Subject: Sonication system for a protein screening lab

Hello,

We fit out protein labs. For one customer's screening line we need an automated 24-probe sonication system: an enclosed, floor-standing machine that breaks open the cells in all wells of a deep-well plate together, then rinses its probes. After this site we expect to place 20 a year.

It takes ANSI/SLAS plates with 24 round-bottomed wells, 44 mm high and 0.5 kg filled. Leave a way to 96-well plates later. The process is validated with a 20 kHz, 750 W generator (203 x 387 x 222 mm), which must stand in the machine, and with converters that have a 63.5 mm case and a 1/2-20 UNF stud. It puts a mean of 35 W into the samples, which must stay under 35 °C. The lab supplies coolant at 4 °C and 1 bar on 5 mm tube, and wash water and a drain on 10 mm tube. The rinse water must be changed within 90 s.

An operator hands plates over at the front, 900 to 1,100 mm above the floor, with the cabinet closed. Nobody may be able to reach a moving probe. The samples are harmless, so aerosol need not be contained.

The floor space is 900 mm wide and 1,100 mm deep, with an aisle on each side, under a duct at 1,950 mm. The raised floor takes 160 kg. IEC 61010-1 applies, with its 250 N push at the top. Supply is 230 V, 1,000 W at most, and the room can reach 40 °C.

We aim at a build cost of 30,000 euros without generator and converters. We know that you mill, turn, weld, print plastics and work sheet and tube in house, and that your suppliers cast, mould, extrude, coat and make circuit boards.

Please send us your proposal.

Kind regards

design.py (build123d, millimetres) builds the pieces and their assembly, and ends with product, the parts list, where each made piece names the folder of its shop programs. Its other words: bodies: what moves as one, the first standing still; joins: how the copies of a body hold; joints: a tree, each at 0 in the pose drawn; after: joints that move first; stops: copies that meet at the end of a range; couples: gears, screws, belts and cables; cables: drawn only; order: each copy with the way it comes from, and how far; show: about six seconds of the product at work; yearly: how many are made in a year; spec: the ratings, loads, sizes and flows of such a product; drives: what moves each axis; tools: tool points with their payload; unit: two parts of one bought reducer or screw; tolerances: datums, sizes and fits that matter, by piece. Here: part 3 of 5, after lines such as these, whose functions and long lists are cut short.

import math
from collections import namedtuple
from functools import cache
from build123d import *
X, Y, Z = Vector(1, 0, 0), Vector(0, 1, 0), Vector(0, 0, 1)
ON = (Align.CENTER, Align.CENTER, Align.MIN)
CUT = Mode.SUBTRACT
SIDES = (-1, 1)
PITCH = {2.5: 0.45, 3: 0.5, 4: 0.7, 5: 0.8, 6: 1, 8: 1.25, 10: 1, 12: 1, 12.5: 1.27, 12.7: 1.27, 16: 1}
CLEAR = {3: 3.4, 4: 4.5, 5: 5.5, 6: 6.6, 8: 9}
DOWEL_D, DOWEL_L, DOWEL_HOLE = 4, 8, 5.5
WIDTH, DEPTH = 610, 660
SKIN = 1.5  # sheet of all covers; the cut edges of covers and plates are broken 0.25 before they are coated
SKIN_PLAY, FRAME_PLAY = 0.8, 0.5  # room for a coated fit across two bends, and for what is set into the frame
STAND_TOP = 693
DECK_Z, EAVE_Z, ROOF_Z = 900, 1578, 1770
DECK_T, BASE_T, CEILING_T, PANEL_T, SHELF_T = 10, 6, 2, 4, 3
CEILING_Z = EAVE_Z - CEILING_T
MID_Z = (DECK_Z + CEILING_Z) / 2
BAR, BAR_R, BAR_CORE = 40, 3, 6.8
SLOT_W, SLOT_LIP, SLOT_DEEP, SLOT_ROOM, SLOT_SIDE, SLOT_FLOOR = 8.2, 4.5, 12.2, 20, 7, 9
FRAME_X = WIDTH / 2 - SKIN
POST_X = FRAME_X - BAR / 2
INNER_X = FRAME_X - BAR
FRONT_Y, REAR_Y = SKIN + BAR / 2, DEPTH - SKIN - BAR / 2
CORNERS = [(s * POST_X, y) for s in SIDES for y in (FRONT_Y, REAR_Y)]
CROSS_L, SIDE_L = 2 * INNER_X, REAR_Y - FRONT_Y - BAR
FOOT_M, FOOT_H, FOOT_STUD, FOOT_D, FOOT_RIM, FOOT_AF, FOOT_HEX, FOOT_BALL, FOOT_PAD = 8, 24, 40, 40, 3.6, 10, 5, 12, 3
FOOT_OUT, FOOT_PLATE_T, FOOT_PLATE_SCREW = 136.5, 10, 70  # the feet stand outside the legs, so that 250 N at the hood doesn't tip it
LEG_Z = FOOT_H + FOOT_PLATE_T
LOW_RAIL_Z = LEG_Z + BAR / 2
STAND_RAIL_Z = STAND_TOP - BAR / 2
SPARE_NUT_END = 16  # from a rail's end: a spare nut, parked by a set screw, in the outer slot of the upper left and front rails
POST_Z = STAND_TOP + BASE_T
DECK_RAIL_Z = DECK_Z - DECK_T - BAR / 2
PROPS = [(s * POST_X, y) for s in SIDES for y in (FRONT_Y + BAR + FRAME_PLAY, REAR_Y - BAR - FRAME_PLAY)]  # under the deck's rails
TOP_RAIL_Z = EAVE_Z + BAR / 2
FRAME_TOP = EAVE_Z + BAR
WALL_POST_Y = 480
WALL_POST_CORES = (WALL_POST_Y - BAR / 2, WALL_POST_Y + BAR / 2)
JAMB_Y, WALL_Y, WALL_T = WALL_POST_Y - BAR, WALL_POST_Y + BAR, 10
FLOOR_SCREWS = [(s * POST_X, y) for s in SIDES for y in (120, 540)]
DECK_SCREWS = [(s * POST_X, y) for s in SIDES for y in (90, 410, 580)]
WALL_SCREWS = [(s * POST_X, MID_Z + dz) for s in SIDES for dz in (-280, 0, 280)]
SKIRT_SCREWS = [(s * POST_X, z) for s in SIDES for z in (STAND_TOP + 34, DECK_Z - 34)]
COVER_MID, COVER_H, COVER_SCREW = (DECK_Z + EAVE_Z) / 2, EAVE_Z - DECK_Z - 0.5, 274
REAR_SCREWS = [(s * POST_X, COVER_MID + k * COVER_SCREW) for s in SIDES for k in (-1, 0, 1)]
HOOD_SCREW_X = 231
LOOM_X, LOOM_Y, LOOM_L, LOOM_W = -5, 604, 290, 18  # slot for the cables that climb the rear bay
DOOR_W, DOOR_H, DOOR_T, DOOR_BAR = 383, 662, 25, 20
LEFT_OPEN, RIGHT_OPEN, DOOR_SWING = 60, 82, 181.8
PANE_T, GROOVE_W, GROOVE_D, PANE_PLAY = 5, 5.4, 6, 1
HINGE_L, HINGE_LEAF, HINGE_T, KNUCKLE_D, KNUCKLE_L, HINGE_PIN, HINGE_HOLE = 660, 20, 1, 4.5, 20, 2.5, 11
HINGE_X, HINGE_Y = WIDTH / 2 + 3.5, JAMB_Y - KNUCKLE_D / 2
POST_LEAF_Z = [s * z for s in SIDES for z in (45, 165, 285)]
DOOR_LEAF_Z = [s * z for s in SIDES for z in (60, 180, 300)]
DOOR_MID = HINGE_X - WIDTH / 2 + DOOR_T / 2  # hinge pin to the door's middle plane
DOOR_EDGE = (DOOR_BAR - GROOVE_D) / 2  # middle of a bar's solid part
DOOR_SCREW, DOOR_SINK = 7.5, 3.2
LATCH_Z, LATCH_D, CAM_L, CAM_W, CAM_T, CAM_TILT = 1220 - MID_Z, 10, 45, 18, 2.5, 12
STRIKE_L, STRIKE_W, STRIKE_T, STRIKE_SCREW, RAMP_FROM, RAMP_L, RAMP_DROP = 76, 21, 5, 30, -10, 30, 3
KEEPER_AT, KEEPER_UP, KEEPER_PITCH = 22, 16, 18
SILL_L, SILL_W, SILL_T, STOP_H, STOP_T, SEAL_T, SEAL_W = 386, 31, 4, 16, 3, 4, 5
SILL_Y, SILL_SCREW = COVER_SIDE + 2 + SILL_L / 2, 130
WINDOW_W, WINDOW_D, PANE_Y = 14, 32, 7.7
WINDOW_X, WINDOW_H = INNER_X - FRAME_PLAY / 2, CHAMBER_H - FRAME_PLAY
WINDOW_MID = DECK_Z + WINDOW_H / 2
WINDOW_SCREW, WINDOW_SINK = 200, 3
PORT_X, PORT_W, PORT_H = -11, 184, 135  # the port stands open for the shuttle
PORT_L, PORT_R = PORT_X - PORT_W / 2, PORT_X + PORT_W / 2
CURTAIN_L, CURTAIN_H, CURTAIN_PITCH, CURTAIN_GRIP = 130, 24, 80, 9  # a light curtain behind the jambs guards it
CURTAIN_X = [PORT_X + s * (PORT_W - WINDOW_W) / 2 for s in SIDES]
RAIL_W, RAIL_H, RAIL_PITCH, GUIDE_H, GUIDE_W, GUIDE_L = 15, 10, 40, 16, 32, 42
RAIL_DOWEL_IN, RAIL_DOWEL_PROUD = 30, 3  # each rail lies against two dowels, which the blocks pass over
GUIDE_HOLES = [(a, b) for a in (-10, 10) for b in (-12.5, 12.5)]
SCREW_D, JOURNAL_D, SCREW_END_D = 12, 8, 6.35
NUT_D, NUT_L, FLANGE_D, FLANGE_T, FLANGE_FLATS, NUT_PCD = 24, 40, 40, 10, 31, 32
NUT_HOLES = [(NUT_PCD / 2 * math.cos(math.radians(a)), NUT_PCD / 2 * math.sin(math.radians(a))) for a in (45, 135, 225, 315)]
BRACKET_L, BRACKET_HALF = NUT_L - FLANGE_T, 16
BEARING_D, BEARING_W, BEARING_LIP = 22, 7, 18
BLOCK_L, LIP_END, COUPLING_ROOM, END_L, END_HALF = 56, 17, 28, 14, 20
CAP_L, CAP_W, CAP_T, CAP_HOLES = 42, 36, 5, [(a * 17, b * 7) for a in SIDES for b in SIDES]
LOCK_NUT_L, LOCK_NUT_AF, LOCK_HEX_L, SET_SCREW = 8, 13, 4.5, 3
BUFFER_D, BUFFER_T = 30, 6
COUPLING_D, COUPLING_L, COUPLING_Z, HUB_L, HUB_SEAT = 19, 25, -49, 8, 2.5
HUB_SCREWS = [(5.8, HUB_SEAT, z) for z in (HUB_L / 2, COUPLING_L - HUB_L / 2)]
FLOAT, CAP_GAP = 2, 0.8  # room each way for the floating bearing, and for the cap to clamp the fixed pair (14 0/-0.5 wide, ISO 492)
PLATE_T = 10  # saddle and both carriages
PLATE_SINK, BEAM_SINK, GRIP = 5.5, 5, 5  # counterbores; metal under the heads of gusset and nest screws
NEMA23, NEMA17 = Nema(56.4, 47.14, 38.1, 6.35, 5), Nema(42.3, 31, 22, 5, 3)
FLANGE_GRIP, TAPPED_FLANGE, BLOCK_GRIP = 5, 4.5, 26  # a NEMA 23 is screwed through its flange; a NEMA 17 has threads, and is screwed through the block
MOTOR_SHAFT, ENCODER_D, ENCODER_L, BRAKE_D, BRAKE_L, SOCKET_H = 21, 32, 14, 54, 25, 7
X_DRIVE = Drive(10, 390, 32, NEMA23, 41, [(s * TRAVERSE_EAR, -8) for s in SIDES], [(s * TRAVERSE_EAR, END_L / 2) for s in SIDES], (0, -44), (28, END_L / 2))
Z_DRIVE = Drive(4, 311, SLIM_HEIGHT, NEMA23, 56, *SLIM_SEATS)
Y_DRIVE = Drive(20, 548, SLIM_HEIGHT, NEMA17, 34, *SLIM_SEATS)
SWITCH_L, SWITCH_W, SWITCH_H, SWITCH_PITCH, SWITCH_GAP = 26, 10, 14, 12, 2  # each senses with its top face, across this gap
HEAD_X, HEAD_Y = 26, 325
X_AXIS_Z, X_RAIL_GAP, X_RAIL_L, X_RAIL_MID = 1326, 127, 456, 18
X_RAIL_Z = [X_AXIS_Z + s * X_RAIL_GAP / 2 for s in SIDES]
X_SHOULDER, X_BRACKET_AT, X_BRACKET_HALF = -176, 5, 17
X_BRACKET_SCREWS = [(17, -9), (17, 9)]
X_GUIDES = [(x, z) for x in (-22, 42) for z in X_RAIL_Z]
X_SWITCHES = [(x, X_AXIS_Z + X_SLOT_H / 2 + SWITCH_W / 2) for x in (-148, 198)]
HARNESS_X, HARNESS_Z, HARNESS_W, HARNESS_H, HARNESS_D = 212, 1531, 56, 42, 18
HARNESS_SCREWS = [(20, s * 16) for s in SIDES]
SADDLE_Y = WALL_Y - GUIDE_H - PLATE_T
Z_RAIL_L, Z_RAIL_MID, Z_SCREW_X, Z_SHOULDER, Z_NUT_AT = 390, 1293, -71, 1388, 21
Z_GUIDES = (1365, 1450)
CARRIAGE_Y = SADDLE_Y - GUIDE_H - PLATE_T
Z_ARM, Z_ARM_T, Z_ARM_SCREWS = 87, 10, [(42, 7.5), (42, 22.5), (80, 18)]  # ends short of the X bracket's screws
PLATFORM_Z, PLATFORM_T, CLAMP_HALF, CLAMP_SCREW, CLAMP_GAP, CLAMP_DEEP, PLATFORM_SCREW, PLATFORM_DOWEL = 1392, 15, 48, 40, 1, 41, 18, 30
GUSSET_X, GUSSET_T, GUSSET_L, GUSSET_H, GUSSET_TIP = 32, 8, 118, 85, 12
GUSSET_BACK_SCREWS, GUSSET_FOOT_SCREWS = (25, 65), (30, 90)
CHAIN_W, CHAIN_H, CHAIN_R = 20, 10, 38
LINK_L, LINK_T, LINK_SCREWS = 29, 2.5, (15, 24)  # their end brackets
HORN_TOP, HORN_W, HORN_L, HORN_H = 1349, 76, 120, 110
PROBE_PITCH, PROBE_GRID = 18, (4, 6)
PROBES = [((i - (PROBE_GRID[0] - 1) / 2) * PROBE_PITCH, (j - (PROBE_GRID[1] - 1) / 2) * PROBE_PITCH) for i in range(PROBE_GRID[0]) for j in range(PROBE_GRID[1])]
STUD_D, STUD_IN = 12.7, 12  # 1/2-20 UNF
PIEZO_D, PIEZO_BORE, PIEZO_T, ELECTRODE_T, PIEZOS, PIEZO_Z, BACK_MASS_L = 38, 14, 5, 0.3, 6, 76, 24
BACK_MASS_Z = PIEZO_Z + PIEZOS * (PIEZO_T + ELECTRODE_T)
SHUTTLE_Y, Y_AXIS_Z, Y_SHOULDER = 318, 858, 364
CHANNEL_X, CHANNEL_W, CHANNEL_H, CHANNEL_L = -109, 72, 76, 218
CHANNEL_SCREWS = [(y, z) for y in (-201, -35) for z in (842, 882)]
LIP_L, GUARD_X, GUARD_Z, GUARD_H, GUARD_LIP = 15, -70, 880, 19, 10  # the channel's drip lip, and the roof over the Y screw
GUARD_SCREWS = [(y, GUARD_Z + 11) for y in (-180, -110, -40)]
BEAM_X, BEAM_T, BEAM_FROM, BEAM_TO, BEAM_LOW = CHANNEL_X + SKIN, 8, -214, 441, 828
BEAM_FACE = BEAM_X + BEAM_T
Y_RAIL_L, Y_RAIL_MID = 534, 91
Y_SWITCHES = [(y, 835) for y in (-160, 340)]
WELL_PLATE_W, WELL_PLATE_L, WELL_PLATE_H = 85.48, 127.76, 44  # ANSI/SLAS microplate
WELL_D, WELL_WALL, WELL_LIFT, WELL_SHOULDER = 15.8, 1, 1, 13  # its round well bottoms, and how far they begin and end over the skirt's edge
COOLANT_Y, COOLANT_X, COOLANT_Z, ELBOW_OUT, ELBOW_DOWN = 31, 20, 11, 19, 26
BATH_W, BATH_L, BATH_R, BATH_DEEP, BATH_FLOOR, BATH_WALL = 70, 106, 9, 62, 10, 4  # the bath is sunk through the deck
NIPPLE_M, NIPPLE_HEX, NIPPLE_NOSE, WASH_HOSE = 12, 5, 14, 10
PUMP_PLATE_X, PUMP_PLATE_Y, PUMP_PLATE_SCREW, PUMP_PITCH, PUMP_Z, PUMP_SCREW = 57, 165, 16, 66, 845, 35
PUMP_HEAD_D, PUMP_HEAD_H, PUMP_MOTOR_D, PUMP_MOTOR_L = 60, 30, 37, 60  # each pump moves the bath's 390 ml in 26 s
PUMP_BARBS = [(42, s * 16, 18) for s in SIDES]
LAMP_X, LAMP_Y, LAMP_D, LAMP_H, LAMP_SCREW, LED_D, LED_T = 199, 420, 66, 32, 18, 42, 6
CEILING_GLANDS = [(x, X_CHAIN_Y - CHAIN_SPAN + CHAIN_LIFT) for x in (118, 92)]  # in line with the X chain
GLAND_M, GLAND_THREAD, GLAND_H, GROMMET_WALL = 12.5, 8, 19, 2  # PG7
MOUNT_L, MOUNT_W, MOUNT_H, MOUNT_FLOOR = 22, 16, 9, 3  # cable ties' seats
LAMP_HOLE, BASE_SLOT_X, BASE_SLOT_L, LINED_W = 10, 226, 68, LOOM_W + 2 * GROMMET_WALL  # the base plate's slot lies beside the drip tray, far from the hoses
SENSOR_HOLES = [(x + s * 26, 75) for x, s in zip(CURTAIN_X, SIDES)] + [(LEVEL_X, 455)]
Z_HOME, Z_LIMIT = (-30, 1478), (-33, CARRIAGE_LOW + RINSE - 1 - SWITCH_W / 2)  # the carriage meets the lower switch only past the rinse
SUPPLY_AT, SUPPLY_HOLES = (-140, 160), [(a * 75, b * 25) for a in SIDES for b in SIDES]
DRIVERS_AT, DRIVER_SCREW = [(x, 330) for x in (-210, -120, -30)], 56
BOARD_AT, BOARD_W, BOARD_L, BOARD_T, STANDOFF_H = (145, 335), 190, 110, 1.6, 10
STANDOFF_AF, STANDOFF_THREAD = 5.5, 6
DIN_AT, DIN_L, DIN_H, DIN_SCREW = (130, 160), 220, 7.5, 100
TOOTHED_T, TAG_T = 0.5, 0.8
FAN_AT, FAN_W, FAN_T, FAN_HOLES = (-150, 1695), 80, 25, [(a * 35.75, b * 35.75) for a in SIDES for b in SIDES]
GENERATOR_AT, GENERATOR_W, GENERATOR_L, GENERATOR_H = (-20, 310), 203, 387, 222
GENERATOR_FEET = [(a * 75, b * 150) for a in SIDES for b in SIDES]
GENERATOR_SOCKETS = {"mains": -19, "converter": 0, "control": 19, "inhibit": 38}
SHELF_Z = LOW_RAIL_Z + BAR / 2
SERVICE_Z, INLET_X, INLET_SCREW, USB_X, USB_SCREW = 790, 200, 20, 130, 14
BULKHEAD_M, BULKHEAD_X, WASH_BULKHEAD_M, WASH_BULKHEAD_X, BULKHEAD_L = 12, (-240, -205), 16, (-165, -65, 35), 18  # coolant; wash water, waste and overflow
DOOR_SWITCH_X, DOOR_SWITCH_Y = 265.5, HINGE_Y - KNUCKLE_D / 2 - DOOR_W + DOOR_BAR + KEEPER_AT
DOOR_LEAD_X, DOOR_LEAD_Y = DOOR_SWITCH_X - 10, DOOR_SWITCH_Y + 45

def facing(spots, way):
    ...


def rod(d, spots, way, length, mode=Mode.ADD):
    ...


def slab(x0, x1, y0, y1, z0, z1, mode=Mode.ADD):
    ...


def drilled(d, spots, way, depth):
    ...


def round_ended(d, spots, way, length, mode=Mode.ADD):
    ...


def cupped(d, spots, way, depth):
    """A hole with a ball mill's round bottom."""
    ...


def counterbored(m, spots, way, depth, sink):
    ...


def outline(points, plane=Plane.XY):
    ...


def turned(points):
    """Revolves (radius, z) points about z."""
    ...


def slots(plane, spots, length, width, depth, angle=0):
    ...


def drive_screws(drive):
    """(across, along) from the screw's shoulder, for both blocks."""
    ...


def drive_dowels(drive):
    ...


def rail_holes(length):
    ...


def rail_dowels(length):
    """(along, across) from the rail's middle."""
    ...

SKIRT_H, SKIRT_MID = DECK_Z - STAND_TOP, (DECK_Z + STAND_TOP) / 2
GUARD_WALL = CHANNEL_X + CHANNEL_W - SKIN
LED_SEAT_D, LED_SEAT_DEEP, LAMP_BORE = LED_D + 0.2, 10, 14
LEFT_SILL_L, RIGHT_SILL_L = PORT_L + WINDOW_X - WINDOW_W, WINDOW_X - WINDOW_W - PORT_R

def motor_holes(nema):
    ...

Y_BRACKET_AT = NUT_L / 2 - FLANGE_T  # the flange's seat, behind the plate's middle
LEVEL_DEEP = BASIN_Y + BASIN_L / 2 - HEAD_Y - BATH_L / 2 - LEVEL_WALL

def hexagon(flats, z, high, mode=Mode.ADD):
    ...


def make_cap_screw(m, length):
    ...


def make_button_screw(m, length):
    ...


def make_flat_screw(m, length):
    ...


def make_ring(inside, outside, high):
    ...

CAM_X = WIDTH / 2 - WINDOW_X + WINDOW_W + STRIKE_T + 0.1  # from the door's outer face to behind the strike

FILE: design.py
def make_piezo_stack():
    """Ceramic rings, each under its nickel electrode."""
    with BuildPart() as stack:
        Cylinder(PIEZO_D / 2, BACK_MASS_Z - PIEZO_Z, align=ON)
        rod(PIEZO_D + 2, [(0, 0, k * (PIEZO_T + ELECTRODE_T) + PIEZO_T) for k in range(PIEZOS)], Z, ELECTRODE_T)
        drilled(PIEZO_BORE, [(0, 0, 0)], Z, BACK_MASS_Z - PIEZO_Z)
    return stack.part


def make_preload_bolt():
    with BuildPart() as bolt:
        rod(12, [(0, 0, 0)], -Z, BACK_MASS_Z + BACK_MASS_L - PIEZO_Z + 14)
        rod(18, [(0, 0, 0)], Z, 12)
        hexagon(10, 6, 6, CUT)
    return bolt.part


def make_stud():
    with BuildPart() as stud:
        rod(STUD_D, [(0, 0, -STUD_IN)], Z, 2 * STUD_IN)
        hexagon(6.35, -STUD_IN, 6, CUT)
    return stud.part


def make_well_plate():
    """Its wells are square above and round-bottomed, inside an open skirt."""
    floor = WELL_SHOULDER + WELL_WALL
    with BuildPart() as plate:
        with BuildSketch():
            RectangleRounded(WELL_PLATE_W, WELL_PLATE_L, 3.2)
        extrude(amount=3)
        with BuildSketch():
            RectangleRounded(WELL_PLATE_W - 2, WELL_PLATE_L - 2, 2.2)
        extrude(amount=WELL_PLATE_H)
        Box(WELL_PLATE_W - 4.5, WELL_PLATE_L - 4.5, WELL_PLATE_H - 1.5, align=ON, mode=CUT)
        with Locations((0, 0, WELL_SHOULDER)):
            Box(*[count * PROBE_PITCH + 1.2 for count in PROBE_GRID], WELL_PLATE_H - WELL_SHOULDER, align=ON)
        round_ended(WELL_D, [(x, y, WELL_SHOULDER) for x, y in PROBES], -Z, WELL_SHOULDER - WELL_LIFT)
        with BuildSketch(Plane.XY.offset(floor)):
            with Locations(*PROBES):
                RectangleRounded(16.8, 16.8, 2)
        extrude(amount=WELL_PLATE_H, mode=CUT)
        cupped(WELL_D - 2 * WELL_WALL, [(x, y, floor) for x, y in PROBES], -Z, WELL_SHOULDER - WELL_LIFT)
        with Locations((0, 0, 3)):  # a rib at each wall between the wells
            for count, spread, size in ((PROBE_GRID[0] + 1, (PROBE_PITCH, WELL_PLATE_L - 2), (1.2, 1.6)), (PROBE_GRID[1] + 1, (WELL_PLATE_W - 2, PROBE_PITCH), (1.6, 1.2))):
                with GridLocations(*spread, *(count if step == PROBE_PITCH else 2 for step in spread)):
                    Box(*size, WELL_PLATE_H - 3, align=ON)
    return plate.part


def make_elbow():
    """The thread points to -z and the hose leaves along -y."""
    with BuildPart() as elbow:
        rod(10, [(0, 0, -7)], Z, 7 + ELBOW_OUT + 5.5)
        hexagon(14, 0, 5)
        rod(9.5, [(0, 0, ELBOW_OUT)], -Y, ELBOW_DOWN)
        drilled(4.5, [(0, 0, -7)], Z, 7 + ELBOW_OUT + 2.5)
        drilled(4, [(0, 0, ELBOW_OUT)], -Y, ELBOW_DOWN)
    return elbow.part


def fitting(m, thread_l, flats, head_l, bore, nose_d=0, nose_l=0):
    """The thread points to -z."""
    with BuildPart() as part:
        rod(m, [(0, 0, 0)], -Z, thread_l)
        hexagon(flats, 0, head_l)
        if nose_l:
            rod(nose_d, [(0, 0, head_l)], Z, nose_l)
        if bore:
            drilled(bore, [(0, 0, -thread_l)], Z, thread_l + head_l + nose_l)
    return part.part


def make_screw_plug():
    return fitting(10, 7, 13, 3, 0)


def make_basin_nipple():
    return fitting(NIPPLE_M, BATH_FLOOR, 14, NIPPLE_HEX, 6, 8, NIPPLE_NOSE)


def make_bulkhead():
    return fitting(BULKHEAD_M, BULKHEAD_L, 17, 5, 4, BULKHEAD_M, 7)


def make_wash_bulkhead():
    return fitting(WASH_BULKHEAD_M, BULKHEAD_L, 22, 5, 8, WASH_BULKHEAD_M, 7)


def make_gland():
    with BuildPart() as gland:
        add(fitting(GLAND_M, GLAND_THREAD, 15, 4, 0, GLAND_M, 2))
        hexagon(15, 6, 8)
        turned([(0, 14), (7.4, 14), (7, 16.5), (4.5, GLAND_H), (0, GLAND_H)])
        drilled(6.5, [(0, 0, GLAND_H)], -Z, GLAND_H + GLAND_THREAD)
    return gland.part


def make_chain_end():
    """Its base lies on z = 0; the chain hangs in the cheeks and leaves along +x."""
    with BuildPart() as end:
        slab(-LINK_L, 0, -CHAIN_W / 2, CHAIN_W / 2, 0, LINK_T)
        slab(-CHAIN_H, 0, -CHAIN_W / 2, CHAIN_W / 2, 0, LINK_T + CHAIN_H)
        slab(-CHAIN_H, 0, -7.5, 7.5, LINK_T + 1.5, LINK_T + CHAIN_H - 1.5, CUT)
        drilled(CLEAR[3], [(-x, 0, 0) for x in LINK_SCREWS], Z, LINK_T)
    return end.part


def make_standoff():
    pitch = PITCH[3]
    with BuildPart() as standoff:
        Cylinder(0.59 * STANDOFF_AF, STANDOFF_H, align=ON)
        chamfer(standoff.edges().filter_by(GeomType.CIRCLE), 0.08 * STANDOFF_AF)
        with BuildSketch():
            RegularPolygon(STANDOFF_AF / 2, 6, major_radius=False, rotation=30)
        extrude(amount=STANDOFF_H, mode=Mode.INTERSECT)
        drilled(3, [(0, 0, STANDOFF_H)], -Z, STANDOFF_THREAD)
        rod(3 - 1.3 * pitch, [(0, 0, 0)], -Z, 1.5 * pitch)
        rod(3, [(0, 0, -1.5 * pitch)], -Z, STANDOFF_THREAD - 1.5 * pitch)
        chamfer(standoff.edges().group_by(Axis.Z)[0], 0.6 * pitch)
    return standoff.part


LEVEL_L, LEVEL_NOSE = 60, 6


def make_level_sensor():
    """Its lock nut bears on z = 0, and it looks toward -z."""
    face = 0.2 - LEVEL_DEEP
    with BuildPart() as sensor:
        rod(10.5, [(0, 0, face)], Z, LEVEL_NOSE)
        rod(12, [(0, 0, face + LEVEL_NOSE)], Z, LEVEL_L - LEVEL_NOSE)
        hexagon(17, 0, 4)
    return sensor.part


def make_leak_sensor():
    with BuildPart() as sensor:
        Box(30, 20, 10, align=ON)
        fillet(sensor.edges().filter_by(Axis.Z), 2)
    return sensor.part


def make_pump():
    """The head stands on z = 0, the motor points to -z."""
    with BuildPart() as pump:
        with BuildSketch():
            SlotOverall(2 * PUMP_SCREW + 10, 22)
            Circle(PUMP_HEAD_D / 2 + 1)
        extrude(amount=3)
        rod(PUMP_HEAD_D, [(0, 0, 3)], Z, PUMP_HEAD_H)
        rod(PUMP_MOTOR_D, [(0, 0, 0)], -Z, PUMP_MOTOR_L)
        rod(8, PUMP_BARBS, -X, PUMP_HEAD_D / 2)
        drilled(CLEAR[3], [(s * PUMP_SCREW, 0, 0) for s in SIDES], Z, 3)
    return pump.part


def make_led_module():
    with BuildPart() as module:
        turned([(0, 0), (LED_D / 2, 0), (LED_D / 2, 2 - LED_T), (LED_D / 2 - 3, -LED_T), (0, -LED_T)])
    return module.part


def grommet(length, hole, t):
    """Grips a sheet that lies from z = 0 up to t."""
    with BuildPart() as ring:
        for z, high, grow, mode in ((-1.5, 1.5, 3, Mode.ADD), (0, t, 0, Mode.ADD), (t, 1.5, 3, Mode.ADD), (-1.5, t + 3, -2 * GROMMET_WALL, CUT)):
            with BuildSketch(Plane.XY.offset(z)):
                if length > hole:
                    SlotOverall(length + grow, hole + grow)
                else:
                    Circle((hole + grow) / 2)
            extrude(amount=high, mode=mode)
    return ring.part


def make_lamp_grommet():
    return grommet(LAMP_HOLE, LAMP_HOLE, CEILING_T)


def make_loom_grommet():
    return grommet(LOOM_L + 2 * GROMMET_WALL, LINED_W, CEILING_T)


def make_deck_grommet():
    return grommet(LOOM_L + 2 * GROMMET_WALL, LINED_W, DECK_T)


def make_door_lead_grommet():
    return grommet(LAMP_HOLE, LAMP_HOLE, DECK_T)


def make_tie_mount():
    """The cables lie along x, on top; the tie passes under them."""
    with BuildPart() as mount:
        Box(MOUNT_L, MOUNT_W, MOUNT_H, align=ON)
        slab(-3, 3, -MOUNT_W, MOUNT_W, MOUNT_H - 3.5, MOUNT_H - 1.5, CUT)
        counterbored(4, [(0, 0, MOUNT_H)], -Z, MOUNT_H, MOUNT_H - MOUNT_FLOOR)
    return mount.part


def make_base_grommet():
    return grommet(BASE_SLOT_L, LINED_W, BASE_T)

def make_generator():
    half = GENERATOR_L / 2
    with BuildPart() as generator:
        extrude(outline([(-half, 6), (half, 6), (half, GENERATOR_H), (110 - half, GENERATOR_H), (-half, 70)], Plane.YZ.offset(-GENERATOR_W / 2)), GENERATOR_W, dir=X)
        fillet(generator.edges().filter_by(Axis.X), 8)
        with Locations(Plane((0, 55 - half, (GENERATOR_H + 70) / 2), x_dir=X, z_dir=(0, 70 - GENERATOR_H, 110))):
            Box(150, 110, 4, mode=CUT)  # display and keys
        for s in SIDES:
            slots(Plane((s * GENERATOR_W / 2, 0, 0), x_dir=Y, z_dir=-s * X), [(20 + 14 * k, -s * 120) for k in range(10)], 110, 5, 2, 90)
        rod(24, GENERATOR_FEET, Z, 6)
        drilled(4, GENERATOR_FEET, Z, 9)
        rod(14, [(x, half, 150) for x in GENERATOR_SOCKETS.values()], Y, 12)
    return generator.part


def make_power_supply():
    with BuildPart() as supply:
        Box(215, 115, 30, align=ON)
        slab(92, 108, -45, 45, 16, 30, CUT)  # terminals
        slots(Plane.XY.offset(29), [(12 * k - 90, 0) for k in range(14)], 90, 4, 1, 90)
        drilled(4, SUPPLY_HOLES, Z, 6)
    return supply.part


def make_stepper_driver():
    with BuildPart() as driver:
        Box(75, 118, 3, align=ON)
        Box(75, 102, 34, align=ON)
        slab(22, 38, -45, 45, 22, 34, CUT)  # keyed plugs
        for k in range(6):
            slab(8 * k - 32, 8 * k - 28, -51, 51, 26, 34, CUT)
        drilled(CLEAR[4], [(0, s * DRIVER_SCREW, 0) for s in SIDES], Z, 3)
    return driver.part


def make_din_rail():
    """EN 60715 top hat, 35 x 7.5."""
    half = [(13.5, 0), (13.5, DIN_H - 1), (17.5, DIN_H - 1), (17.5, DIN_H), (12.5, DIN_H), (12.5, 1)]
    with BuildPart() as rail:
        extrude(outline(half + [(-u, v) for u, v in half[::-1]], Plane.YZ.offset(-DIN_L / 2)), DIN_L, dir=X)
        drilled(CLEAR[4], [(s * DIN_SCREW, 0, 0) for s in SIDES], Z, 1)
    return rail.part


def make_din_module(width, length, high):
    """Its clip hooks under the rail's rims, whose top lies at z = 0."""
    with BuildPart() as module:
        slab(-width / 2, width / 2, -length / 2, length / 2, -3, high - 18)
        slab(-width / 2, width / 2, -length / 4, length / 4, 0, high)
        slab(-width, width, -17.5, 17.5, -1, 0, CUT)
        slab(-width, width, -16.8, 16.8, -3, 0, CUT)
    return module.part


def make_earth_washer():
    with BuildPart() as washer:
        add(make_ring(4.3, 8, TOOTHED_T))
        with PolarLocations(4, 8):
            Box(2, 1, TOOTHED_T, align=ON, mode=CUT)
    return washer.part


def make_earth_tag():
    with BuildPart() as tag:
        add(make_ring(4.3, 8, TAG_T))
        slab(3, 9, -2, 2, 0, TAG_T)
        rod(4, [(7, 0, 2.2)], X, 8)
    return tag.part


def make_fan():
    with BuildPart() as fan:
        with BuildSketch():
            RectangleRounded(FAN_W, FAN_W, 4)
            Circle(FAN_W / 2 - 2, mode=CUT)
        extrude(amount=FAN_T)
        rod(34, [(0, 0, 0)], Z, FAN_T - 2)
        with PolarLocations(27, 4):
            Box(24, 3, 2, align=ON)
        with Locations(*[Rot(0, 0, 360 * k / 7) * Pos(26, 0, 13) * Rot(40, 0, 0) for k in range(7)]):
            Box(20, 17, 1.2)
        drilled(4, FAN_HOLES, Z, 10)
    return fan.part


def make_mains_inlet():
    """The flange lies on z = 0, outside."""
    with BuildPart() as inlet:
        Box(50, 58, 3, align=ON)
        slab(-13.7, 13.7, -23.7, 23.7, -45, 0)
        slab(-12, 12, -21, -4, -14, 3, CUT)
        slab(-10, 10, 9, 21, 3, 6)  # rocker
        drilled(CLEAR[3], [(s * INLET_SCREW, 0, 0) for s in SIDES], Z, 3)
    return inlet.part


def make_usb_socket():
    with BuildPart() as socket:
        slab(-18, 18, -7, 7, -8, 0)
        slab(-8, 8, -7, 7, -28, 0)
        slab(-4.2, 4.2, -4, 4, -9, 0, CUT)
        drilled(3, [(s * USB_SCREW, 0, 0) for s in SIDES], -Z, 8)
    return socket.part


def make_button_body():
    """The bezel lies on z = 0, outside."""
    with BuildPart() as body:
        rod(29, [(0, 0, 0)], Z, 9)
        rod(22, [(0, 0, 0)], -Z, 45)
    return body.part


def make_mushroom():
    with BuildPart() as head:
        turned([(0, 0), (9, 0), (9, 10), (20, 13), (20, 19), (12, 23), (0, 24)])
    return head.part


# Where each copy stands, what it is, and which body it moves with

AT, PIECES, SCREW_SIZES, BODIES = {}, {}, {}, {"frame": []}
PLATE, SHEET, PROFILE = "aluminium 6061-T6", "aluminium 5052-H32", "aluminium 6063-T6"
BLUE, BLACK, ANODISED, BRIGHT, STEEL = "#1634a4 paint", "#141414 paint", "#1c1c1e anodised aluminium", "aluminium", "stainless steel"
OVER = Rot(0, 180, 0)


def names(piece, part=0, of=1):
    """The copies of a piece, or one of several equal shares of them."""
    share = len(AT[piece]) // of
    return [f"{piece}-{k + 1}" for k in range(part * share, (part + 1) * share)]


def place(name, entry, places, body):
    AT[name], PIECES[name] = list(places), entry
    bodies = [body] if isinstance(body, str) else body
    for k, one in enumerate(bodies):
        BODIES.setdefault(one, []).extend(names(name, k, len(bodies)))


def made(name, material, finish, places, body="frame", folder=None, **more):
    place(name, {"folder": folder or name.lower().replace(" ", "_"), "material": material, "finish": finish, **more}, places, body)


def bought(name, what, material, finish, grams, places, body="frame", **more):
    place(name, {"bought": what, "material": material, "finish": finish, "grams": grams, **more}, places, body)


def standard(name, what, places, body="frame", **more):
    place(name, {"bought": what, **more}, places, body)


CAP, BUTTON, FLAT = ("ISO4762", make_cap_screw), ("ISO7380", make_button_screw), ("ISO10642", make_flat_screw)


def screws(name, kind, m, length, places, body="frame", finish=STEEL):
    SCREW_SIZES[name] = (kind[1], m, length)
    standard(name, f"{kind[0]} M{m}x{length}", places, body, finish=finish)


def pose(origin, x_dir, z_dir):
    return Plane(origin, x_dir=x_dir, z_dir=z_dir).location


def into(spots, way, frame=Location()):
    """Places of screws that point along way."""
    return [frame * spot for spot in facing(spots, -way)]


def thread(male, d, start, end, pitch=None):
    return {"male": male, "d": d, "pitch": pitch or PITCH[d], "from": list(start), "to": list(end)}


def tapped_at(d, spots, z0, z1):
    return [thread(False, d, (x, y, z0), (x, y, z1)) for x, y in spots]


def in_slot(spots, out, along):
    """Places of slot nuts behind spots on a profile's face."""
    return [pose(Vector(spot) - out * SLOT_LIP, along, out) for spot in spots]


def slot_nuts(name, m, places):
    bought(name, f"T-slot nut for profile, slot 8, M{m}, drop-in with ball, steel", "mild steel", "zinc steel", 13, places, threads=tapped_at(m, [(0, 0)], 1.2, -6.4))


def at_z(spots, z):
    return [(x, y, z) for x, y in spots]


def at_y(spots, y):
    return [(x, y, z) for x, z in spots]


def cross_rails(z):
    return [pose((-INNER_X, y, z), Y, X) for y in (FRONT_Y, REAR_Y)]


def side_rails(z):
    return [pose((s * POST_X, FRONT_Y + BAR / 2, z), X, Y) for s in SIDES]


def end_screws(rails, length):
    """Their heads slide down the posts' slots and bear on the lips."""
    return [p for rail in rails for p in into([(0, 0, -SLOT_LIP)], Z, rail) + into([(0, 0, length + SLOT_LIP)], -Z, rail)]


# Stand and frame
FOOT = "levelling foot M8 x 40, base 40, rubber pad, 200 kg"
made("Foot plate", "mild steel S235", BLUE, [Pos(x, y, FOOT_H) * Rot(0, 0, turn) for (x, y), turn in zip(CORNERS, (180, 90, 270, 0))])
bought("Foot stud", FOOT, "zinc steel", "zinc steel", 25.3, [f * Pos(FOOT_OUT, FOOT_OUT) for f in AT["Foot plate"]], threads=[thread(True, FOOT_M, (0, 0, 0), (0, 0, FOOT_STUD))])
bought("Foot base", FOOT, "PA6", "black plastic", 11.4, AT["Foot stud"])
standard("Foot nut", f"ISO4032 M{FOOT_M}", [f * Pos(0, 0, FOOT_PLATE_T) for f in AT["Foot stud"]])
made("Stand leg", PROFILE, BLUE, [Pos(x, y, LEG_Z) for x, y in CORNERS])
screws("Leg screw", BUTTON, 8, 25, into(at_z(CORNERS, FOOT_H), Z))
UNDER_CROSS_RAILS = [(s * (POST_X - FOOT_PLATE_SCREW), y) for y in (FRONT_Y, REAR_Y) for s in SIDES]
UNDER_SIDE_RAILS = [(s * POST_X, y) for s in SIDES for y in (FRONT_Y + FOOT_PLATE_SCREW, REAR_Y - FOOT_PLATE_SCREW)]
slot_nuts("Foot plate nut", 8, in_slot(at_z(UNDER_CROSS_RAILS, LEG_Z), -Z, X) + in_slot(at_z(UNDER_SIDE_RAILS, LEG_Z), -Z, Y))
screws("Foot plate screw", BUTTON, 8, 20, into(at_z(UNDER_CROSS_RAILS + UNDER_SIDE_RAILS, FOOT_H), Z))
made("Stand cross rail", PROFILE, BLUE, cross_rails(LOW_RAIL_Z) + cross_rails(STAND_RAIL_Z), folder="cross_rail")
made("Stand side rail", PROFILE, BLUE, side_rails(LOW_RAIL_Z) + side_rails(STAND_RAIL_Z))
slot_nuts("Spare nut", 8, in_slot([(INNER_X - SPARE_NUT_END, SKIN, STAND_RAIL_Z)], -Y, X) + in_slot([(-FRAME_X, REAR_Y - BAR / 2 - SPARE_NUT_END, STAND_RAIL_Z)], -X, Y))
standard("Spare nut set screw", "ISO4026 M8x8", [f * Pos(0, 0, SLOT_LIP - SLOT_DEEP + 8) for f in AT["Spare nut"]], finish="blackened steel")
made("Top cross rail", PROFILE, BLUE, cross_rails(TOP_RAIL_Z), folder="cross_rail")
made("Deck rail", PROFILE, BLUE, side_rails(DECK_RAIL_Z), folder="stand_side_rail")
made("Frame side rail", PROFILE, ANODISED, side_rails(TOP_RAIL_Z))
RAILS = {"Stand cross rail": CROSS_L, "Stand side rail": SIDE_L, "Top cross rail": CROSS_L, "Deck rail": SIDE_L, "Frame side rail": SIDE_L}
for rail_name, rail_length in RAILS.items():
    screws(f"{rail_name} screw", BUTTON, 8, 20, end_screws(AT[rail_name], rail_length))
made("Shelf", SHEET, BLUE, [Pos(0, 0, SHELF_Z)])
slot_nuts("Stand nut", 8, in_slot(at_z(FLOOR_SCREWS, SHELF_Z) + at_z(FLOOR_SCREWS, STAND_TOP), Z, Y))
screws("Shelf screw", BUTTON, 8, 14, into(at_z(FLOOR_SCREWS, SHELF_Z + SHELF_T), -Z))
made("Base plate", PLATE, BRIGHT, [Pos(0, 0, STAND_TOP)])
screws("Base screw", BUTTON, 8, 16, into(at_z(FLOOR_SCREWS, POST_Z), -Z))
made("Corner post", PROFILE, ANODISED, [Pos(x, y, POST_Z) for x, y in CORNERS])
screws("Corner post screw", FLAT, 8, 20, into(at_z(CORNERS, STAND_TOP), Z))
made("Rail prop", PROFILE, ANODISED, [Pos(x, y, POST_Z) for x, y in PROPS])
screws("Rail prop screw", FLAT, 8, 20, into(at_z(PROPS, STAND_TOP), Z))
made("Deck", PLATE, ANODISED, [Pos(0, 0, DECK_Z - DECK_T)])
slot_nuts("Deck nut", 8, in_slot(at_z(DECK_SCREWS, DECK_Z - DECK_T), Z, Y))
screws("Deck screw", FLAT, 8, 20, into(at_z(DECK_SCREWS, DECK_Z), -Z))
made("Wall post", PROFILE, ANODISED, [Pos(-POST_X, WALL_POST_Y, MID_Z), Pos(POST_X, WALL_POST_Y, MID_Z) * OVER])
WALL_POST_SPOTS = [(s * POST_X, y) for s in SIDES for y in WALL_POST_CORES]
screws("Wall post foot screw", FLAT, 8, 30, into(at_z(WALL_POST_SPOTS, DECK_Z - DECK_T), Z))
screws("Wall post screw", CAP, 8, 65, into(at_z(WALL_POST_SPOTS, FRAME_TOP), -Z))
made("Wall", PLATE, BLUE, [Pos(0, WALL_Y, DECK_Z)])
slot_nuts("Wall nut", 8, in_slot(at_y(WALL_SCREWS, WALL_Y), Y, Z))
screws("Wall screw", BUTTON, 8, 20, into(at_y(WALL_SCREWS, WALL_Y + WALL_T), -Y))
made("Ceiling", SHEET, "#5a5d5e paint", [Pos(0, 0, CEILING_Z)])

# Covers
made("Hood", SHEET, BLUE, [Pos(0, 0, ROOF_Z)])
HOOD_SPOTS = [(s * HOOD_SCREW_X, TOP_RAIL_Z) for s in SIDES]
slot_nuts("Hood nut", 8, in_slot(at_y(HOOD_SPOTS, SKIN), -Y, X) + in_slot(at_y(HOOD_SPOTS, DEPTH - SKIN), Y, X))
screws("Hood screw", BUTTON, 8, 12, into(at_y(HOOD_SPOTS, 0), Y) + into(at_y(HOOD_SPOTS, DEPTH + SKIN_PLAY), -Y), finish="blackened steel")
BOTH_SIDES = [Pos(-WIDTH / 2, 0, COVER_MID), Pos(WIDTH / 2, 0, COVER_MID) * OVER]
made("Post cover", SHEET, BLUE, BOTH_SIDES)
made("Side panel", SHEET, BLUE, BOTH_SIDES)
made("Rear cover", SHEET, BLUE, [Pos(0, DEPTH, COVER_MID)])
made("Left skirt", SHEET, BLACK, [Pos(-WIDTH / 2, 0, SKIRT_MID)])
made("Right skirt", SHEET, BLACK, [Pos(WIDTH / 2, 0, SKIRT_MID) * OVER])
made("Front skirt", SHEET, BLACK, [Pos(0, 0, SKIRT_MID)])
made("Rear skirt", SHEET, BLACK, [Pos(0, DEPTH + SKIN_PLAY, SKIRT_MID)])
COVER_Z = [COVER_MID + s * COVER_SCREW for s in SIDES]
COVER_SPOTS = [(s * POST_X, z) for s in SIDES for z in COVER_Z]
flank = lambda s, x: [(s * x, y, z) for y in (FRONT_Y, WALL_POST_CORES[0]) for z in COVER_Z]
slot_nuts("Cover nut", 8, in_slot(at_y(COVER_SPOTS + SKIRT_SCREWS, SKIN), -Y, Z) + in_slot(at_y(REAR_SCREWS + SKIRT_SCREWS, DEPTH - SKIN), Y, Z))
slot_nuts("Flank nut", 8, [p for s in SIDES for p in in_slot(flank(s, FRAME_X), s * X, Z)])
screws("Cover screw", BUTTON, 8, 12, into(at_y(COVER_SPOTS, 0), Y) + [p for s in SIDES for p in into(flank(s, WIDTH / 2), -s * X)], finish="blackened steel")
screws("Rear cover screw", BUTTON, 8, 14, into(at_y(REAR_SCREWS, DEPTH + SKIN), -Y), finish="blackened steel")
screws("Skirt screw", BUTTON, 8, 14, into(at_y(SKIRT_SCREWS, -SKIN), Y) + into(at_y(SKIRT_SCREWS, DEPTH + SKIN_PLAY + SKIN), -Y), finish="blackened steel")
bought("Cover shim", "self-adhesive shim washer 9 x 24, chosen to fit, 0.8", "stainless steel 304", STEEL, 2.4, facing(at_y(SKIRT_SCREWS + HOOD_SPOTS, DEPTH - SKIN), Y))  # takes up the play under the rear flanges
made("Channel", SHEET, BLUE, [Pos(CHANNEL_X, 0, DECK_Z - CHANNEL_H)])
screws("Channel screw", BUTTON, 6, 8, into([(CHANNEL_X, y, z) for y, z in CHANNEL_SCREWS], X), finish="blackened steel")
made("Screw guard", SHEET, BLUE, [Pos(GUARD_WALL, 0, GUARD_Z)])
screws("Guard screw", BUTTON, 4, 8, into([(GUARD_WALL + SKIN, y, z) for y, z in GUARD_SCREWS], -X), finish="blackened steel")
standard("Guard nut", "ISO4032 M4", facing([(GUARD_WALL - SKIN, y, z) for y, z in GUARD_SCREWS], -X))
made("Harness cover", PLATE, BRIGHT, [Pos(HARNESS_X, WALL_Y, HARNESS_Z)])
screws("Harness cover screw", CAP, 4, 16, into([(HARNESS_X + x, WALL_Y + WALL_T, HARNESS_Z + z) for x, z in HARNESS_SCREWS], -Y))
made("Lamp housing", PLATE, ANODISED, [Pos(s * LAMP_X, LAMP_Y, CEILING_Z) for s in SIDES])
bought("LED module", "LED lamp module 24 V 3 W, 42 round", "aluminium", "#55585c plastic", 18, [p * Pos(0, 0, LED_SEAT_DEEP - LAMP_H) for p in AT["Lamp housing"]])
screws("Lamp screw", BUTTON, 3, 8, into([(s * LAMP_X + b * LAMP_SCREW, LAMP_Y, EAVE_Z) for s in SIDES for b in SIDES], -Z))
bought("Ceiling gland", "cable gland PG7, cable 3 to 6.5 mm, nylon", "PA6", "black plastic", 4, into(at_z(CEILING_GLANDS, EAVE_Z), -Z), threads=[thread(True, GLAND_M, (0, 0, 0), (0, 0, -GLAND_THREAD))])
bought("Gland nut", "gland lock nut PG7, nylon", "PA6", "black plastic", 1, facing(at_z(CEILING_GLANDS, CEILING_Z), -Z), threads=tapped_at(GLAND_M, [(0, 0)], 0, 5))
bought("Lamp grommet", "rubber grommet 10 x 6 x 2", "rubber EPDM", "black rubber", 0.5, AT["Lamp housing"], flexible=True)
bought("Loom grommet", "rubber grommet strip for 2 mm sheet", "rubber EPDM", "black rubber", 10, [Pos(LOOM_X, LOOM_Y, CEILING_Z)], flexible=True)
bought("Base grommet", "rubber grommet strip for 6 mm plate", "rubber EPDM", "black rubber", 4, [Pos(BASE_SLOT_X, LOOM_Y, STAND_TOP)], flexible=True)
bought("Deck grommet", "rubber grommet strip for 10 mm plate", "rubber EPDM", "black rubber", 20, [Pos(LOOM_X, LOOM_Y, DECK_Z - DECK_T)], flexible=True)
bought("Door lead grommet", "rubber grommet 10 x 6 x 10", "rubber EPDM", "black rubber", 1, [Pos(s * DOOR_LEAD_X, DOOR_LEAD_Y, DECK_Z - DECK_T) for s in SIDES], flexible=True)
bought("Sensor lead grommet", "rubber grommet 10 x 6 x 10", "rubber EPDM", "black rubber", 1, [Pos(x, y, DECK_Z - DECK_T) for x, y in SENSOR_HOLES], flexible=True)

# Window and port
bar = lambda x, z, along: pose((x, WINDOW_D / 2, z), Y, along)
made("Window stile", PROFILE, ANODISED, [bar(s * WINDOW_X, WINDOW_MID, -s * Z) for s in SIDES])
made("Window head", PROFILE, ANODISED, [bar(0, DECK_Z + WINDOW_H, X)])
made("Left window sill", PROFILE, ANODISED, [bar(PORT_L - LEFT_SILL_L / 2, DECK_Z, -X)])
made("Right window sill", PROFILE, ANODISED, [bar(PORT_R + RIGHT_SILL_L / 2, DECK_Z, -X)])
made("Port jamb", PROFILE, ANODISED, [bar(PORT_X + s * (PORT_W / 2 - WINDOW_W), DECK_Z + PORT_H / 2, s * Z) for s in SIDES])
made("Port lintel", PROFILE, ANODISED, [bar(PORT_X, DECK_Z + PORT_H - WINDOW_W, -X)])
made("Front pane", "PC", "clear", [pose((0, PANE_Y + PANE_T / 2, DECK_Z), X, -Y)])
WINDOW_LOW = DECK_Z + WINDOW_W / 2
screws("Port screw", BUTTON, 4, 25, [p for s in SIDES for p in into([(PORT_X + s * (PORT_W / 2 - WINDOW_W), FRONT_Y, WINDOW_LOW)], s * X) + into([(PORT_X + s * PORT_W / 2, FRONT_Y, WINDOW_LOW + PORT_H - WINDOW_W)], -s * X)])
screws("Window corner screw", BUTTON, 4, 25, [p for s in SIDES for p in into([(s * (WINDOW_X - WINDOW_SINK), FRONT_Y, z) for z in (WINDOW_LOW, WINDOW_LOW + WINDOW_H - WINDOW_W)], -s * X)])
stile_spots = lambda s, x: [(s * x, FRONT_Y, WINDOW_MID + b * WINDOW_SCREW) for b in SIDES]
screws("Window screw", BUTTON, 4, 25, [p for s in SIDES for p in into(stile_spots(s, WINDOW_X - WINDOW_W), s * X)], finish="blackened steel")
slot_nuts("Window nut", 4, [p for s in SIDES for p in in_slot(stile_spots(s, INNER_X), -s * X, Z)])
made("Latch strike", "acetal (POM)", "black plastic", [pose((s * (WINDOW_X - WINDOW_W), FRONT_Y, WINDOW_MID), Z, -s * X) for s in SIDES])
screws("Strike screw", BUTTON, 4, 12, [p for f in AT["Latch strike"] for p in into([(b * STRIKE_SCREW, 0, STRIKE_T) for b in SIDES], -Z, f)], finish="blackened steel")
bought("Light curtain", "safety light curtain type 4, 24 V, 14 mm resolution, 120 guarded, sender or receiver", "aluminium", BRIGHT, 70,
       [pose((x, WINDOW_D, DECK_Z + PORT_H / 2), -s * Z, Y) for x, s in zip(CURTAIN_X, SIDES)])
screws("Curtain screw", CAP, 3, 16, [p for f in AT["Light curtain"] for p in into([(b * CURTAIN_PITCH / 2, 0, CURTAIN_GRIP) for b in SIDES], -Z, f)])

# Doors: each has a frame on its hinge pin, in which it hangs toward -y; s points into the cabinet
DOORS, LATCHES = ["left door", "right door"], ["left latch", "right latch"]
HINGES = {s: Pos(-s * HINGE_X, HINGE_Y, MID_Z) for s in (1, -1)}
SWUNG = {s: HINGES[s] * Rot(0, 0, -s * angle) for s, angle in ((1, LEFT_OPEN), (-1, RIGHT_OPEN))}
HAND = {1: Location(), -1: OVER}
DOOR_BACK = -KNUCKLE_D / 2
DOOR_FRONT, DOOR_CENTRE = DOOR_BACK - DOOR_W, DOOR_BACK - DOOR_W / 2
made("Hinge stile", PROFILE, ANODISED, [f * HAND[s] * Pos(DOOR_MID, DOOR_BACK) for s, f in SWUNG.items()], DOORS)
made("Latch stile", PROFILE, ANODISED, [f * Pos(s * DOOR_MID, DOOR_FRONT) * Rot(0, 0, 180) for s, f in SWUNG.items()], DOORS)
made("Door top rail", PROFILE, ANODISED, [f * pose((s * DOOR_MID, DOOR_CENTRE, DOOR_H / 2), -X, Y) for s, f in SWUNG.items()], DOORS)
made("Door bottom rail", PROFILE, ANODISED, [f * pose((s * DOOR_MID, DOOR_CENTRE, -DOOR_H / 2), X, Y) for s, f in SWUNG.items()], DOORS)
made("Door pane", "PC", "clear", [f * pose((s * DOOR_MID - PANE_T / 2, DOOR_CENTRE, -PANE_PLAY / 2), Y, X) for s, f in SWUNG.items()], DOORS)
screws("Door screw", CAP, 3, 25, [p for s, f in SWUNG.items() for y, way in ((DOOR_BACK - DOOR_SINK, -Y), (DOOR_FRONT + DOOR_SINK, Y))
                                  for p in into([(s * DOOR_MID + a * DOOR_SCREW, y, b * (DOOR_H / 2 - DOOR_EDGE)) for a in SIDES for b in SIDES], way, f)], DOORS)
HINGE = "piano hinge 40 x 1, 660 long, stainless"
bought("Hinge post leaf", HINGE, "stainless steel 304", STEEL, 155, [f * HAND[s] for s, f in HINGES.items()])
bought("Hinge door leaf", HINGE, "stainless steel 304", STEEL, 130, [f * HAND[s] for s, f in SWUNG.items()], DOORS)
screws("Post leaf screw with thread lock", BUTTON, 3, 6, [p for s, f in HINGES.items() for p in into([(s * HINGE_HOLE, -DOOR_BACK - HINGE_T, z) for z in POST_LEAF_Z], Y, f)])
screws("Door leaf screw with thread lock", BUTTON, 3, 6, [p for s, f in SWUNG.items() for p in into([(s * HINGE_HOLE, DOOR_BACK + HINGE_T, z) for z in DOOR_LEAF_Z], -Y, f)], DOORS)
LATCH = "quarter-turn lever latch with friction spring and cam"
LATCH_AT = {s: f * Pos(s * (DOOR_MID - DOOR_T / 2), DOOR_FRONT + DOOR_EDGE, LATCH_Z) for s, f in SWUNG.items()}
LATCH_FRAMES = [f * pose((0, 0, 0), s * Y, s * X) for s, f in LATCH_AT.items()]
bought("Latch barrel", LATCH, "zinc", "black plastic", 14, LATCH_FRAMES, DOORS, threads=[thread(True, LATCH_D, (0, 0, DOOR_T - 4), (0, 0, DOOR_T + 6))])
bought("Latch lever", LATCH, "zinc", "black plastic", 55, LATCH_FRAMES, LATCHES)
bought("Latch cam", LATCH, "stainless steel 304", STEEL, 17, [f * Rot(-CAM_TILT, 0, 0) * pose((s * (CAM_X + CAM_T / 2), 0, 0), Y, X) for s, f in LATCH_AT.items()], LATCHES)
bought("Latch nut", "panel nut M10 x 1", "brass", "zinc steel", 2, [f * Pos(0, 0, DOOR_T) for f in LATCH_FRAMES], DOORS, threads=tapped_at(LATCH_D, [(0, 0)], 0, 3))
bought("Door keeper", "coded magnet in a steel case", "stainless steel 304", STEEL, 6,
       [f * pose((s * (DOOR_MID + DOOR_T / 2), DOOR_FRONT + DOOR_BAR + KEEPER_AT, KEEPER_UP - DOOR_H / 2), Y, s * X) for s, f in SWUNG.items()], DOORS)
screws("Keeper screw", BUTTON, 3, 8, [p for f in AT["Door keeper"] for p in into([(b * KEEPER_PITCH / 2, 0, 3) for b in SIDES], -Z, f)], DOORS)
bought("Door switch", "coded magnet safety switch, two channels, 24 V, 8 mm range", "PBT-GF30", "#6f7074 plastic", 22, [pose((s * DOOR_SWITCH_X, DOOR_SWITCH_Y, DECK_Z), Y, Z) for s in SIDES])
screws("Door switch screw", CAP, 3, 25, [p for f in AT["Door switch"] for p in into([(b * KEEPER_PITCH / 2, 0, 18) for b in SIDES], -Z, f)])
made("Door sill", PROFILE, ANODISED, [pose((s * POST_X, SILL_Y, z), -s * X, s * up * Y) for z, up in ((DECK_Z, 1), (CEILING_Z, -1)) for s in SIDES])
made("Door seal", "foam", "black rubber", [f * pose((POST_X - WIDTH / 2 + SILL_W - STOP_T, STOP_H - SEAL_W / 2, 0), Z, -X) for f in AT["Door sill"]])
SILL_SPOTS = [(s * POST_X, SILL_Y + b * SILL_SCREW) for s in SIDES for b in SIDES]
screws("Bottom sill screw", FLAT, 4, 12, into(at_z(SILL_SPOTS, DECK_Z + SILL_T), -Z))
screws("Top sill screw", FLAT, 4, 16, into(at_z(SILL_SPOTS, CEILING_Z - SILL_T), Z))
slot_nuts("Sill nut", 4, in_slot(at_z(SILL_SPOTS, EAVE_Z), -Z, Y))

# The three screw drives: frame, the nut's seat along the screw, the body that carries the drive and the one it moves
Axle = namedtuple("Axle", "drive frame nut on moves motor grams")
AXES = {
    "X": Axle(X_DRIVE, pose((X_SHOULDER, WALL_Y + WALL_T + X_DRIVE.height, X_AXIS_Z), -Z, X), HEAD_X + X_BRACKET_AT - X_SHOULDER, "frame", "saddle",
              "NEMA 23 stepper motor 56 x 41, 0.55 N m, 2 A, with 1000-line encoder", 470),
    "Z": Axle(Z_DRIVE, pose((HEAD_X + Z_SCREW_X, SADDLE_Y - Z_DRIVE.height, Z_SHOULDER), X, -Z), Z_NUT_AT + FLANGE_T, "saddle", "head",
              "NEMA 23 stepper motor 56 x 56, 1.2 N m, 2.8 A, with 1000-line encoder and 24 V power-off brake 1 N m", 700),
    "Y": Axle(Y_DRIVE, pose((BEAM_FACE + Y_DRIVE.height, Y_SHOULDER, Y_AXIS_Z), -Z, -Y), Y_SHOULDER - SHUTTLE_Y - Y_BRACKET_AT, "frame", "shuttle",
              "NEMA 17 stepper motor 42 x 34, 0.26 N m, 1.3 A, with 1000-line encoder", 220)}
CARRIERS, MOVERS, SPINDLES = [a.on for a in AXES.values()], [a.moves for a in AXES.values()], [f"{k.lower()} screw" for k in AXES]
along = lambda heights: [a.frame * Pos(0, 0, z) for a in AXES.values() for z in heights(a)]
for k, a in AXES.items():
    d, spindle, flange = a.drive, f"{k.lower()} screw", a.frame * Pos(0, 0, -BLOCK_L)
    unit = f"stainless ball screw and nut 12 x {d.lead}, preloaded, thread {d.length + FLOAT} long"
    bought(f"{k} ball screw", unit, "stainless steel 420", "ground steel", round(0.8 * d.length + 15), [a.frame], spindle, threads=[thread(True, JOURNAL_D, (0, 0, -13), (0, 0, -23), 1)])
    bought(f"{k} ball nut", unit, "stainless steel 420", "ground steel", 145, [a.frame * Pos(0, 0, a.nut)], a.moves)
    made(f"{k} nut bracket", PLATE, ANODISED, AT[f"{k} ball nut"], a.moves)
    made(f"{k} drive block", PLATE, ANODISED, [a.frame], a.on)
    bought(f"{k} coupling", f"clamping bellows coupling 19 x 25, bores {d.nema.shaft} and {SCREW_END_D}", "aluminium", BRIGHT, 14, [a.frame * Pos(0, 0, COUPLING_Z)], spindle,
           threads=[thread(False, 2.5, (x, -0.4, z), (x, -7, z)) for x, y, z in HUB_SCREWS])
    screws(f"{k} coupling screw", CAP, 2.5, 8, into(HUB_SCREWS, -Y, AT[f"{k} coupling"][0]), spindle)
    bought(f"{k} motor", a.motor, "laminated steel", "black paint", a.grams, [flange], a.on, **({} if d.nema is NEMA23 else {"threads": tapped_at(d.nema.screw, motor_holes(d.nema), 0, -TAPPED_FLANGE)}))
    bought(f"{k} motor shaft", a.motor, "stainless steel 303", "ground steel", round(0.24 * d.nema.shaft**2), [flange], spindle)
    bought(f"{k} encoder", a.motor, "PBT-GF30", "black plastic", 20, [flange * Pos(0, 0, -d.motor_l - BRAKE_L * (k == "Z"))], a.on)
    length, seat, way = (12, -FLANGE_GRIP, Z) if d.nema is NEMA23 else (30, BLOCK_GRIP, -Z)
    screws(f"{k} motor screw", CAP, d.nema.screw, length, into(at_z(motor_holes(d.nema), seat), way, flange), a.on)
bought("Z brake", AXES["Z"].motor, "steel", "blackened steel", 260, [AT["Z motor"][0] * Pos(0, 0, -Z_DRIVE.motor_l)], "saddle")
made("X end block", PLATE, ANODISED, along(lambda a: [a.drive.length])[:1])
made("End block", PLATE, ANODISED, along(lambda a: [a.drive.length])[1:], CARRIERS[1:])
THRUST = "angular contact ball bearing 708, 8 x 22 x 7, matched pair"
bought("Fixed bearing inner ring", THRUST, "bearing steel", "ground steel", 4, along(lambda a: [-BEARING_W, -2 * BEARING_W]), SPINDLES)
bought("Fixed bearing outer ring", THRUST, "bearing steel", "ground steel", 8, AT["Fixed bearing inner ring"], CARRIERS)
standard("Floating bearing inner ring", "BEARING 608", along(lambda a: [a.drive.length + FLOAT]), SPINDLES)
standard("Floating bearing outer ring", "BEARING 608", AT["Floating bearing inner ring"], CARRIERS)
bought("Circlip", "shaft circlip DIN 471 8 x 0.8, groove 7.6 x 0.9", "spring steel", "blackened steel", 0.235, along(lambda a: [a.drive.length + FLOAT + BEARING_W]), SPINDLES, flexible=True)
SET_AT = Vector(0, JOURNAL_D / 2, LOCK_HEX_L / 2 - LOCK_NUT_L)
bought("Lock nut", "bearing lock nut M8 x 1, tapped for a set screw", "steel", "blackened steel", 5, along(lambda a: [-2 * BEARING_W]), SPINDLES,
       threads=[thread(False, JOURNAL_D, (0, 0, 0), (0, 0, -LOCK_NUT_L), 1), thread(False, SET_SCREW, SET_AT, (0, LOCK_NUT_AF / 2, SET_AT.Z))])
standard("Lock nut set screw", f"ISO4026 M{SET_SCREW}x{SET_SCREW}", [p for f in AT["Lock nut"] for p in into([SET_AT + Y * SET_SCREW], -Y, f)], SPINDLES)
made("Bearing cap", PLATE, ANODISED, along(lambda a: [0]), CARRIERS)
screws("Bearing cap screw", CAP, 3, 12, [p for f in AT["Bearing cap"] for p in into(at_z(CAP_HOLES, CAP_T), -Z, f)], CARRIERS)
made("Buffer", "rubber NBR", "black rubber", along(lambda a: [CAP_T, a.drive.length - BUFFER_T]), CARRIERS)
made("Second buffer", "rubber NBR", "black rubber", [AT["Buffer"][-1] * Pos(0, 0, -BUFFER_T)], folder="buffer")  # leaves the coolant hoses room before Y's end block
screws("Ball nut screw", CAP, 4, 12, [p for f in along(lambda a: [a.nut]) for p in into(at_z(NUT_HOLES, 4.5 - FLANGE_T), Z, f)], MOVERS)


def feet(axis, under):
    d = AXES[axis].drive
    return into([(x, -d.height - under, z) for x, z in drive_screws(d)], Y, AXES[axis].frame)


def dowels(name, seats, body):
    """m6 in H7: a light press, halfway in. The mating piece shuts each one in."""
    standard(name, f"ISO2338 {DOWEL_D}x{DOWEL_L}", [seat * Pos(0, 0, -DOWEL_L / 2) for seat in seats], body)


dowels("Block dowel", [p for a in AXES.values() for p in into([(x, -a.drive.height, z) for x, z in drive_dowels(a.drive)], Y, a.frame)], CARRIERS)
screws("X block screw", BUTTON, 5, 20, feet("X", WALL_T))
screws("Z block screw", CAP, 5, 12, feet("Z", PLATE_T - PLATE_SINK), "saddle")
screws("Y block screw", CAP, 5, 12, feet("Y", BEAM_T - BEAM_SINK))

# Guides and limit switches
GUIDES = {"X": (X_RAIL_L, [pose((X_RAIL_MID, WALL_Y, z), X, -Y) for z in X_RAIL_Z], [pose((HEAD_X + x, WALL_Y, z), X, -Y) for x, z in X_GUIDES]),
          "Z": (Z_RAIL_L, [pose((HEAD_X, SADDLE_Y, Z_RAIL_MID), Z, -Y)], [pose((HEAD_X, SADDLE_Y, z), Z, -Y) for z in Z_GUIDES]),
          "Y": (Y_RAIL_L, [pose((BEAM_FACE, Y_RAIL_MID, Y_AXIS_Z), Y, X)], [pose((BEAM_FACE, SHUTTLE_Y, Y_AXIS_Z), Y, X)])}
for k, (length, rails, blocks) in GUIDES.items():
    kind, steel = ("stainless, with end and side seals", "stainless steel 420") if k == "Y" else ("standard", "bearing steel")  # Y lies where plates are filled and spilled
    unit = f"profile rail and carriage miniature 15, {kind}, {length} long, 4.61 kN"
    bought(f"{k} rail", unit, steel, "ground steel", round(1.06 * length), rails, AXES[k].on)
    bought(f"{k} guide block", unit, steel, "ground steel", 59, blocks, AXES[k].moves, threads=tapped_at(3, GUIDE_HOLES, GUIDE_H, GUIDE_H - 4.5))
    screws(f"{k} rail screw", CAP, 3, 12, [p for f in rails for p in into([(x, 0, RAIL_H - 4.5) for x in rail_holes(length)], -Z, f)], AXES[k].on)
    standard(f"{k} rail dowel", f"ISO2338 {DOWEL_D}x{DOWEL_L}", [f * Pos(x, y, RAIL_DOWEL_PROUD - DOWEL_L) for f in rails for x, y in rail_dowels(length)], AXES[k].on)
    screws(f"{k} guide screw", CAP, 3, 8, [p for f in blocks for p in into(at_z(GUIDE_HOLES, GUIDE_H + PLATE_T - PLATE_SINK), -Z, f)], AXES[k].moves)
bought("Limit switch", "inductive home and limit switch, 24 V PNP, 4 mm range on all metals", "PBT-GF30", "black plastic", 8,
       [pose((x, WALL_Y + WALL_T, z), X, Y) for x, z in X_SWITCHES] + [pose((HEAD_X + x, SADDLE_Y, z), way, -Y) for (x, z), way in ((Z_HOME, Z), (Z_LIMIT, X))]
       + [pose((BEAM_FACE, y, z), Y, X) for y, z in Y_SWITCHES], CARRIERS)
screws("Limit switch screw", CAP, 3, 12, [p for f in AT["Limit switch"] for p in into([(s * SWITCH_PITCH / 2, 0, 7) for s in SIDES], -Z, f)], CARRIERS)

# Saddle and head
made("Saddle", PLATE, BLUE, [Pos(HEAD_X, SADDLE_Y, X_AXIS_Z)], "saddle")
screws("X bracket screw", CAP, 5, 12, into([(X_BRACKET_AT + x, PLATE_SINK, z) for x, z in X_BRACKET_SCREWS], Y, AT["Saddle"][0]), "saddle")
CARRIAGE, CLAMP, STACK = Pos(HEAD_X, CARRIAGE_Y, PLATFORM_Z), Pos(HEAD_X, HEAD_Y, PLATFORM_Z), Pos(HEAD_X, HEAD_Y, HORN_TOP)
made("Z carriage", PLATE, ANODISED, [CARRIAGE], "head")
screws("Z bracket screw", CAP, 6, 20, into([(x, Z_ARM_T - BRACKET_HALF, z) for x, z in Z_ARM_SCREWS], -Y, AT["Z nut bracket"][0]), "head")
made("Platform", PLATE, ANODISED, [CLAMP], "head")
screws("Platform screw", CAP, 5, 12, into([(s * PLATFORM_SCREW, PLATE_T - PLATE_SINK, PLATFORM_T / 2) for s in SIDES], -Y, CARRIAGE), "head")
dowels("Platform dowel", into([(s * PLATFORM_DOWEL, 0, PLATFORM_T / 2) for s in SIDES], -Y, CARRIAGE), "head")
made("Gusset", PLATE, ANODISED, [CARRIAGE * Pos(s * GUSSET_X, 0, PLATFORM_T) for s in SIDES], "head")
screws("Gusset screw", CAP, 4, 12, [p for f in AT["Gusset"] for p in into([(0, GRIP, z) for z in GUSSET_BACK_SCREWS], -Y, f) + into([(0, -y, -GRIP) for y in GUSSET_FOOT_SCREWS], Z, f)], "head")
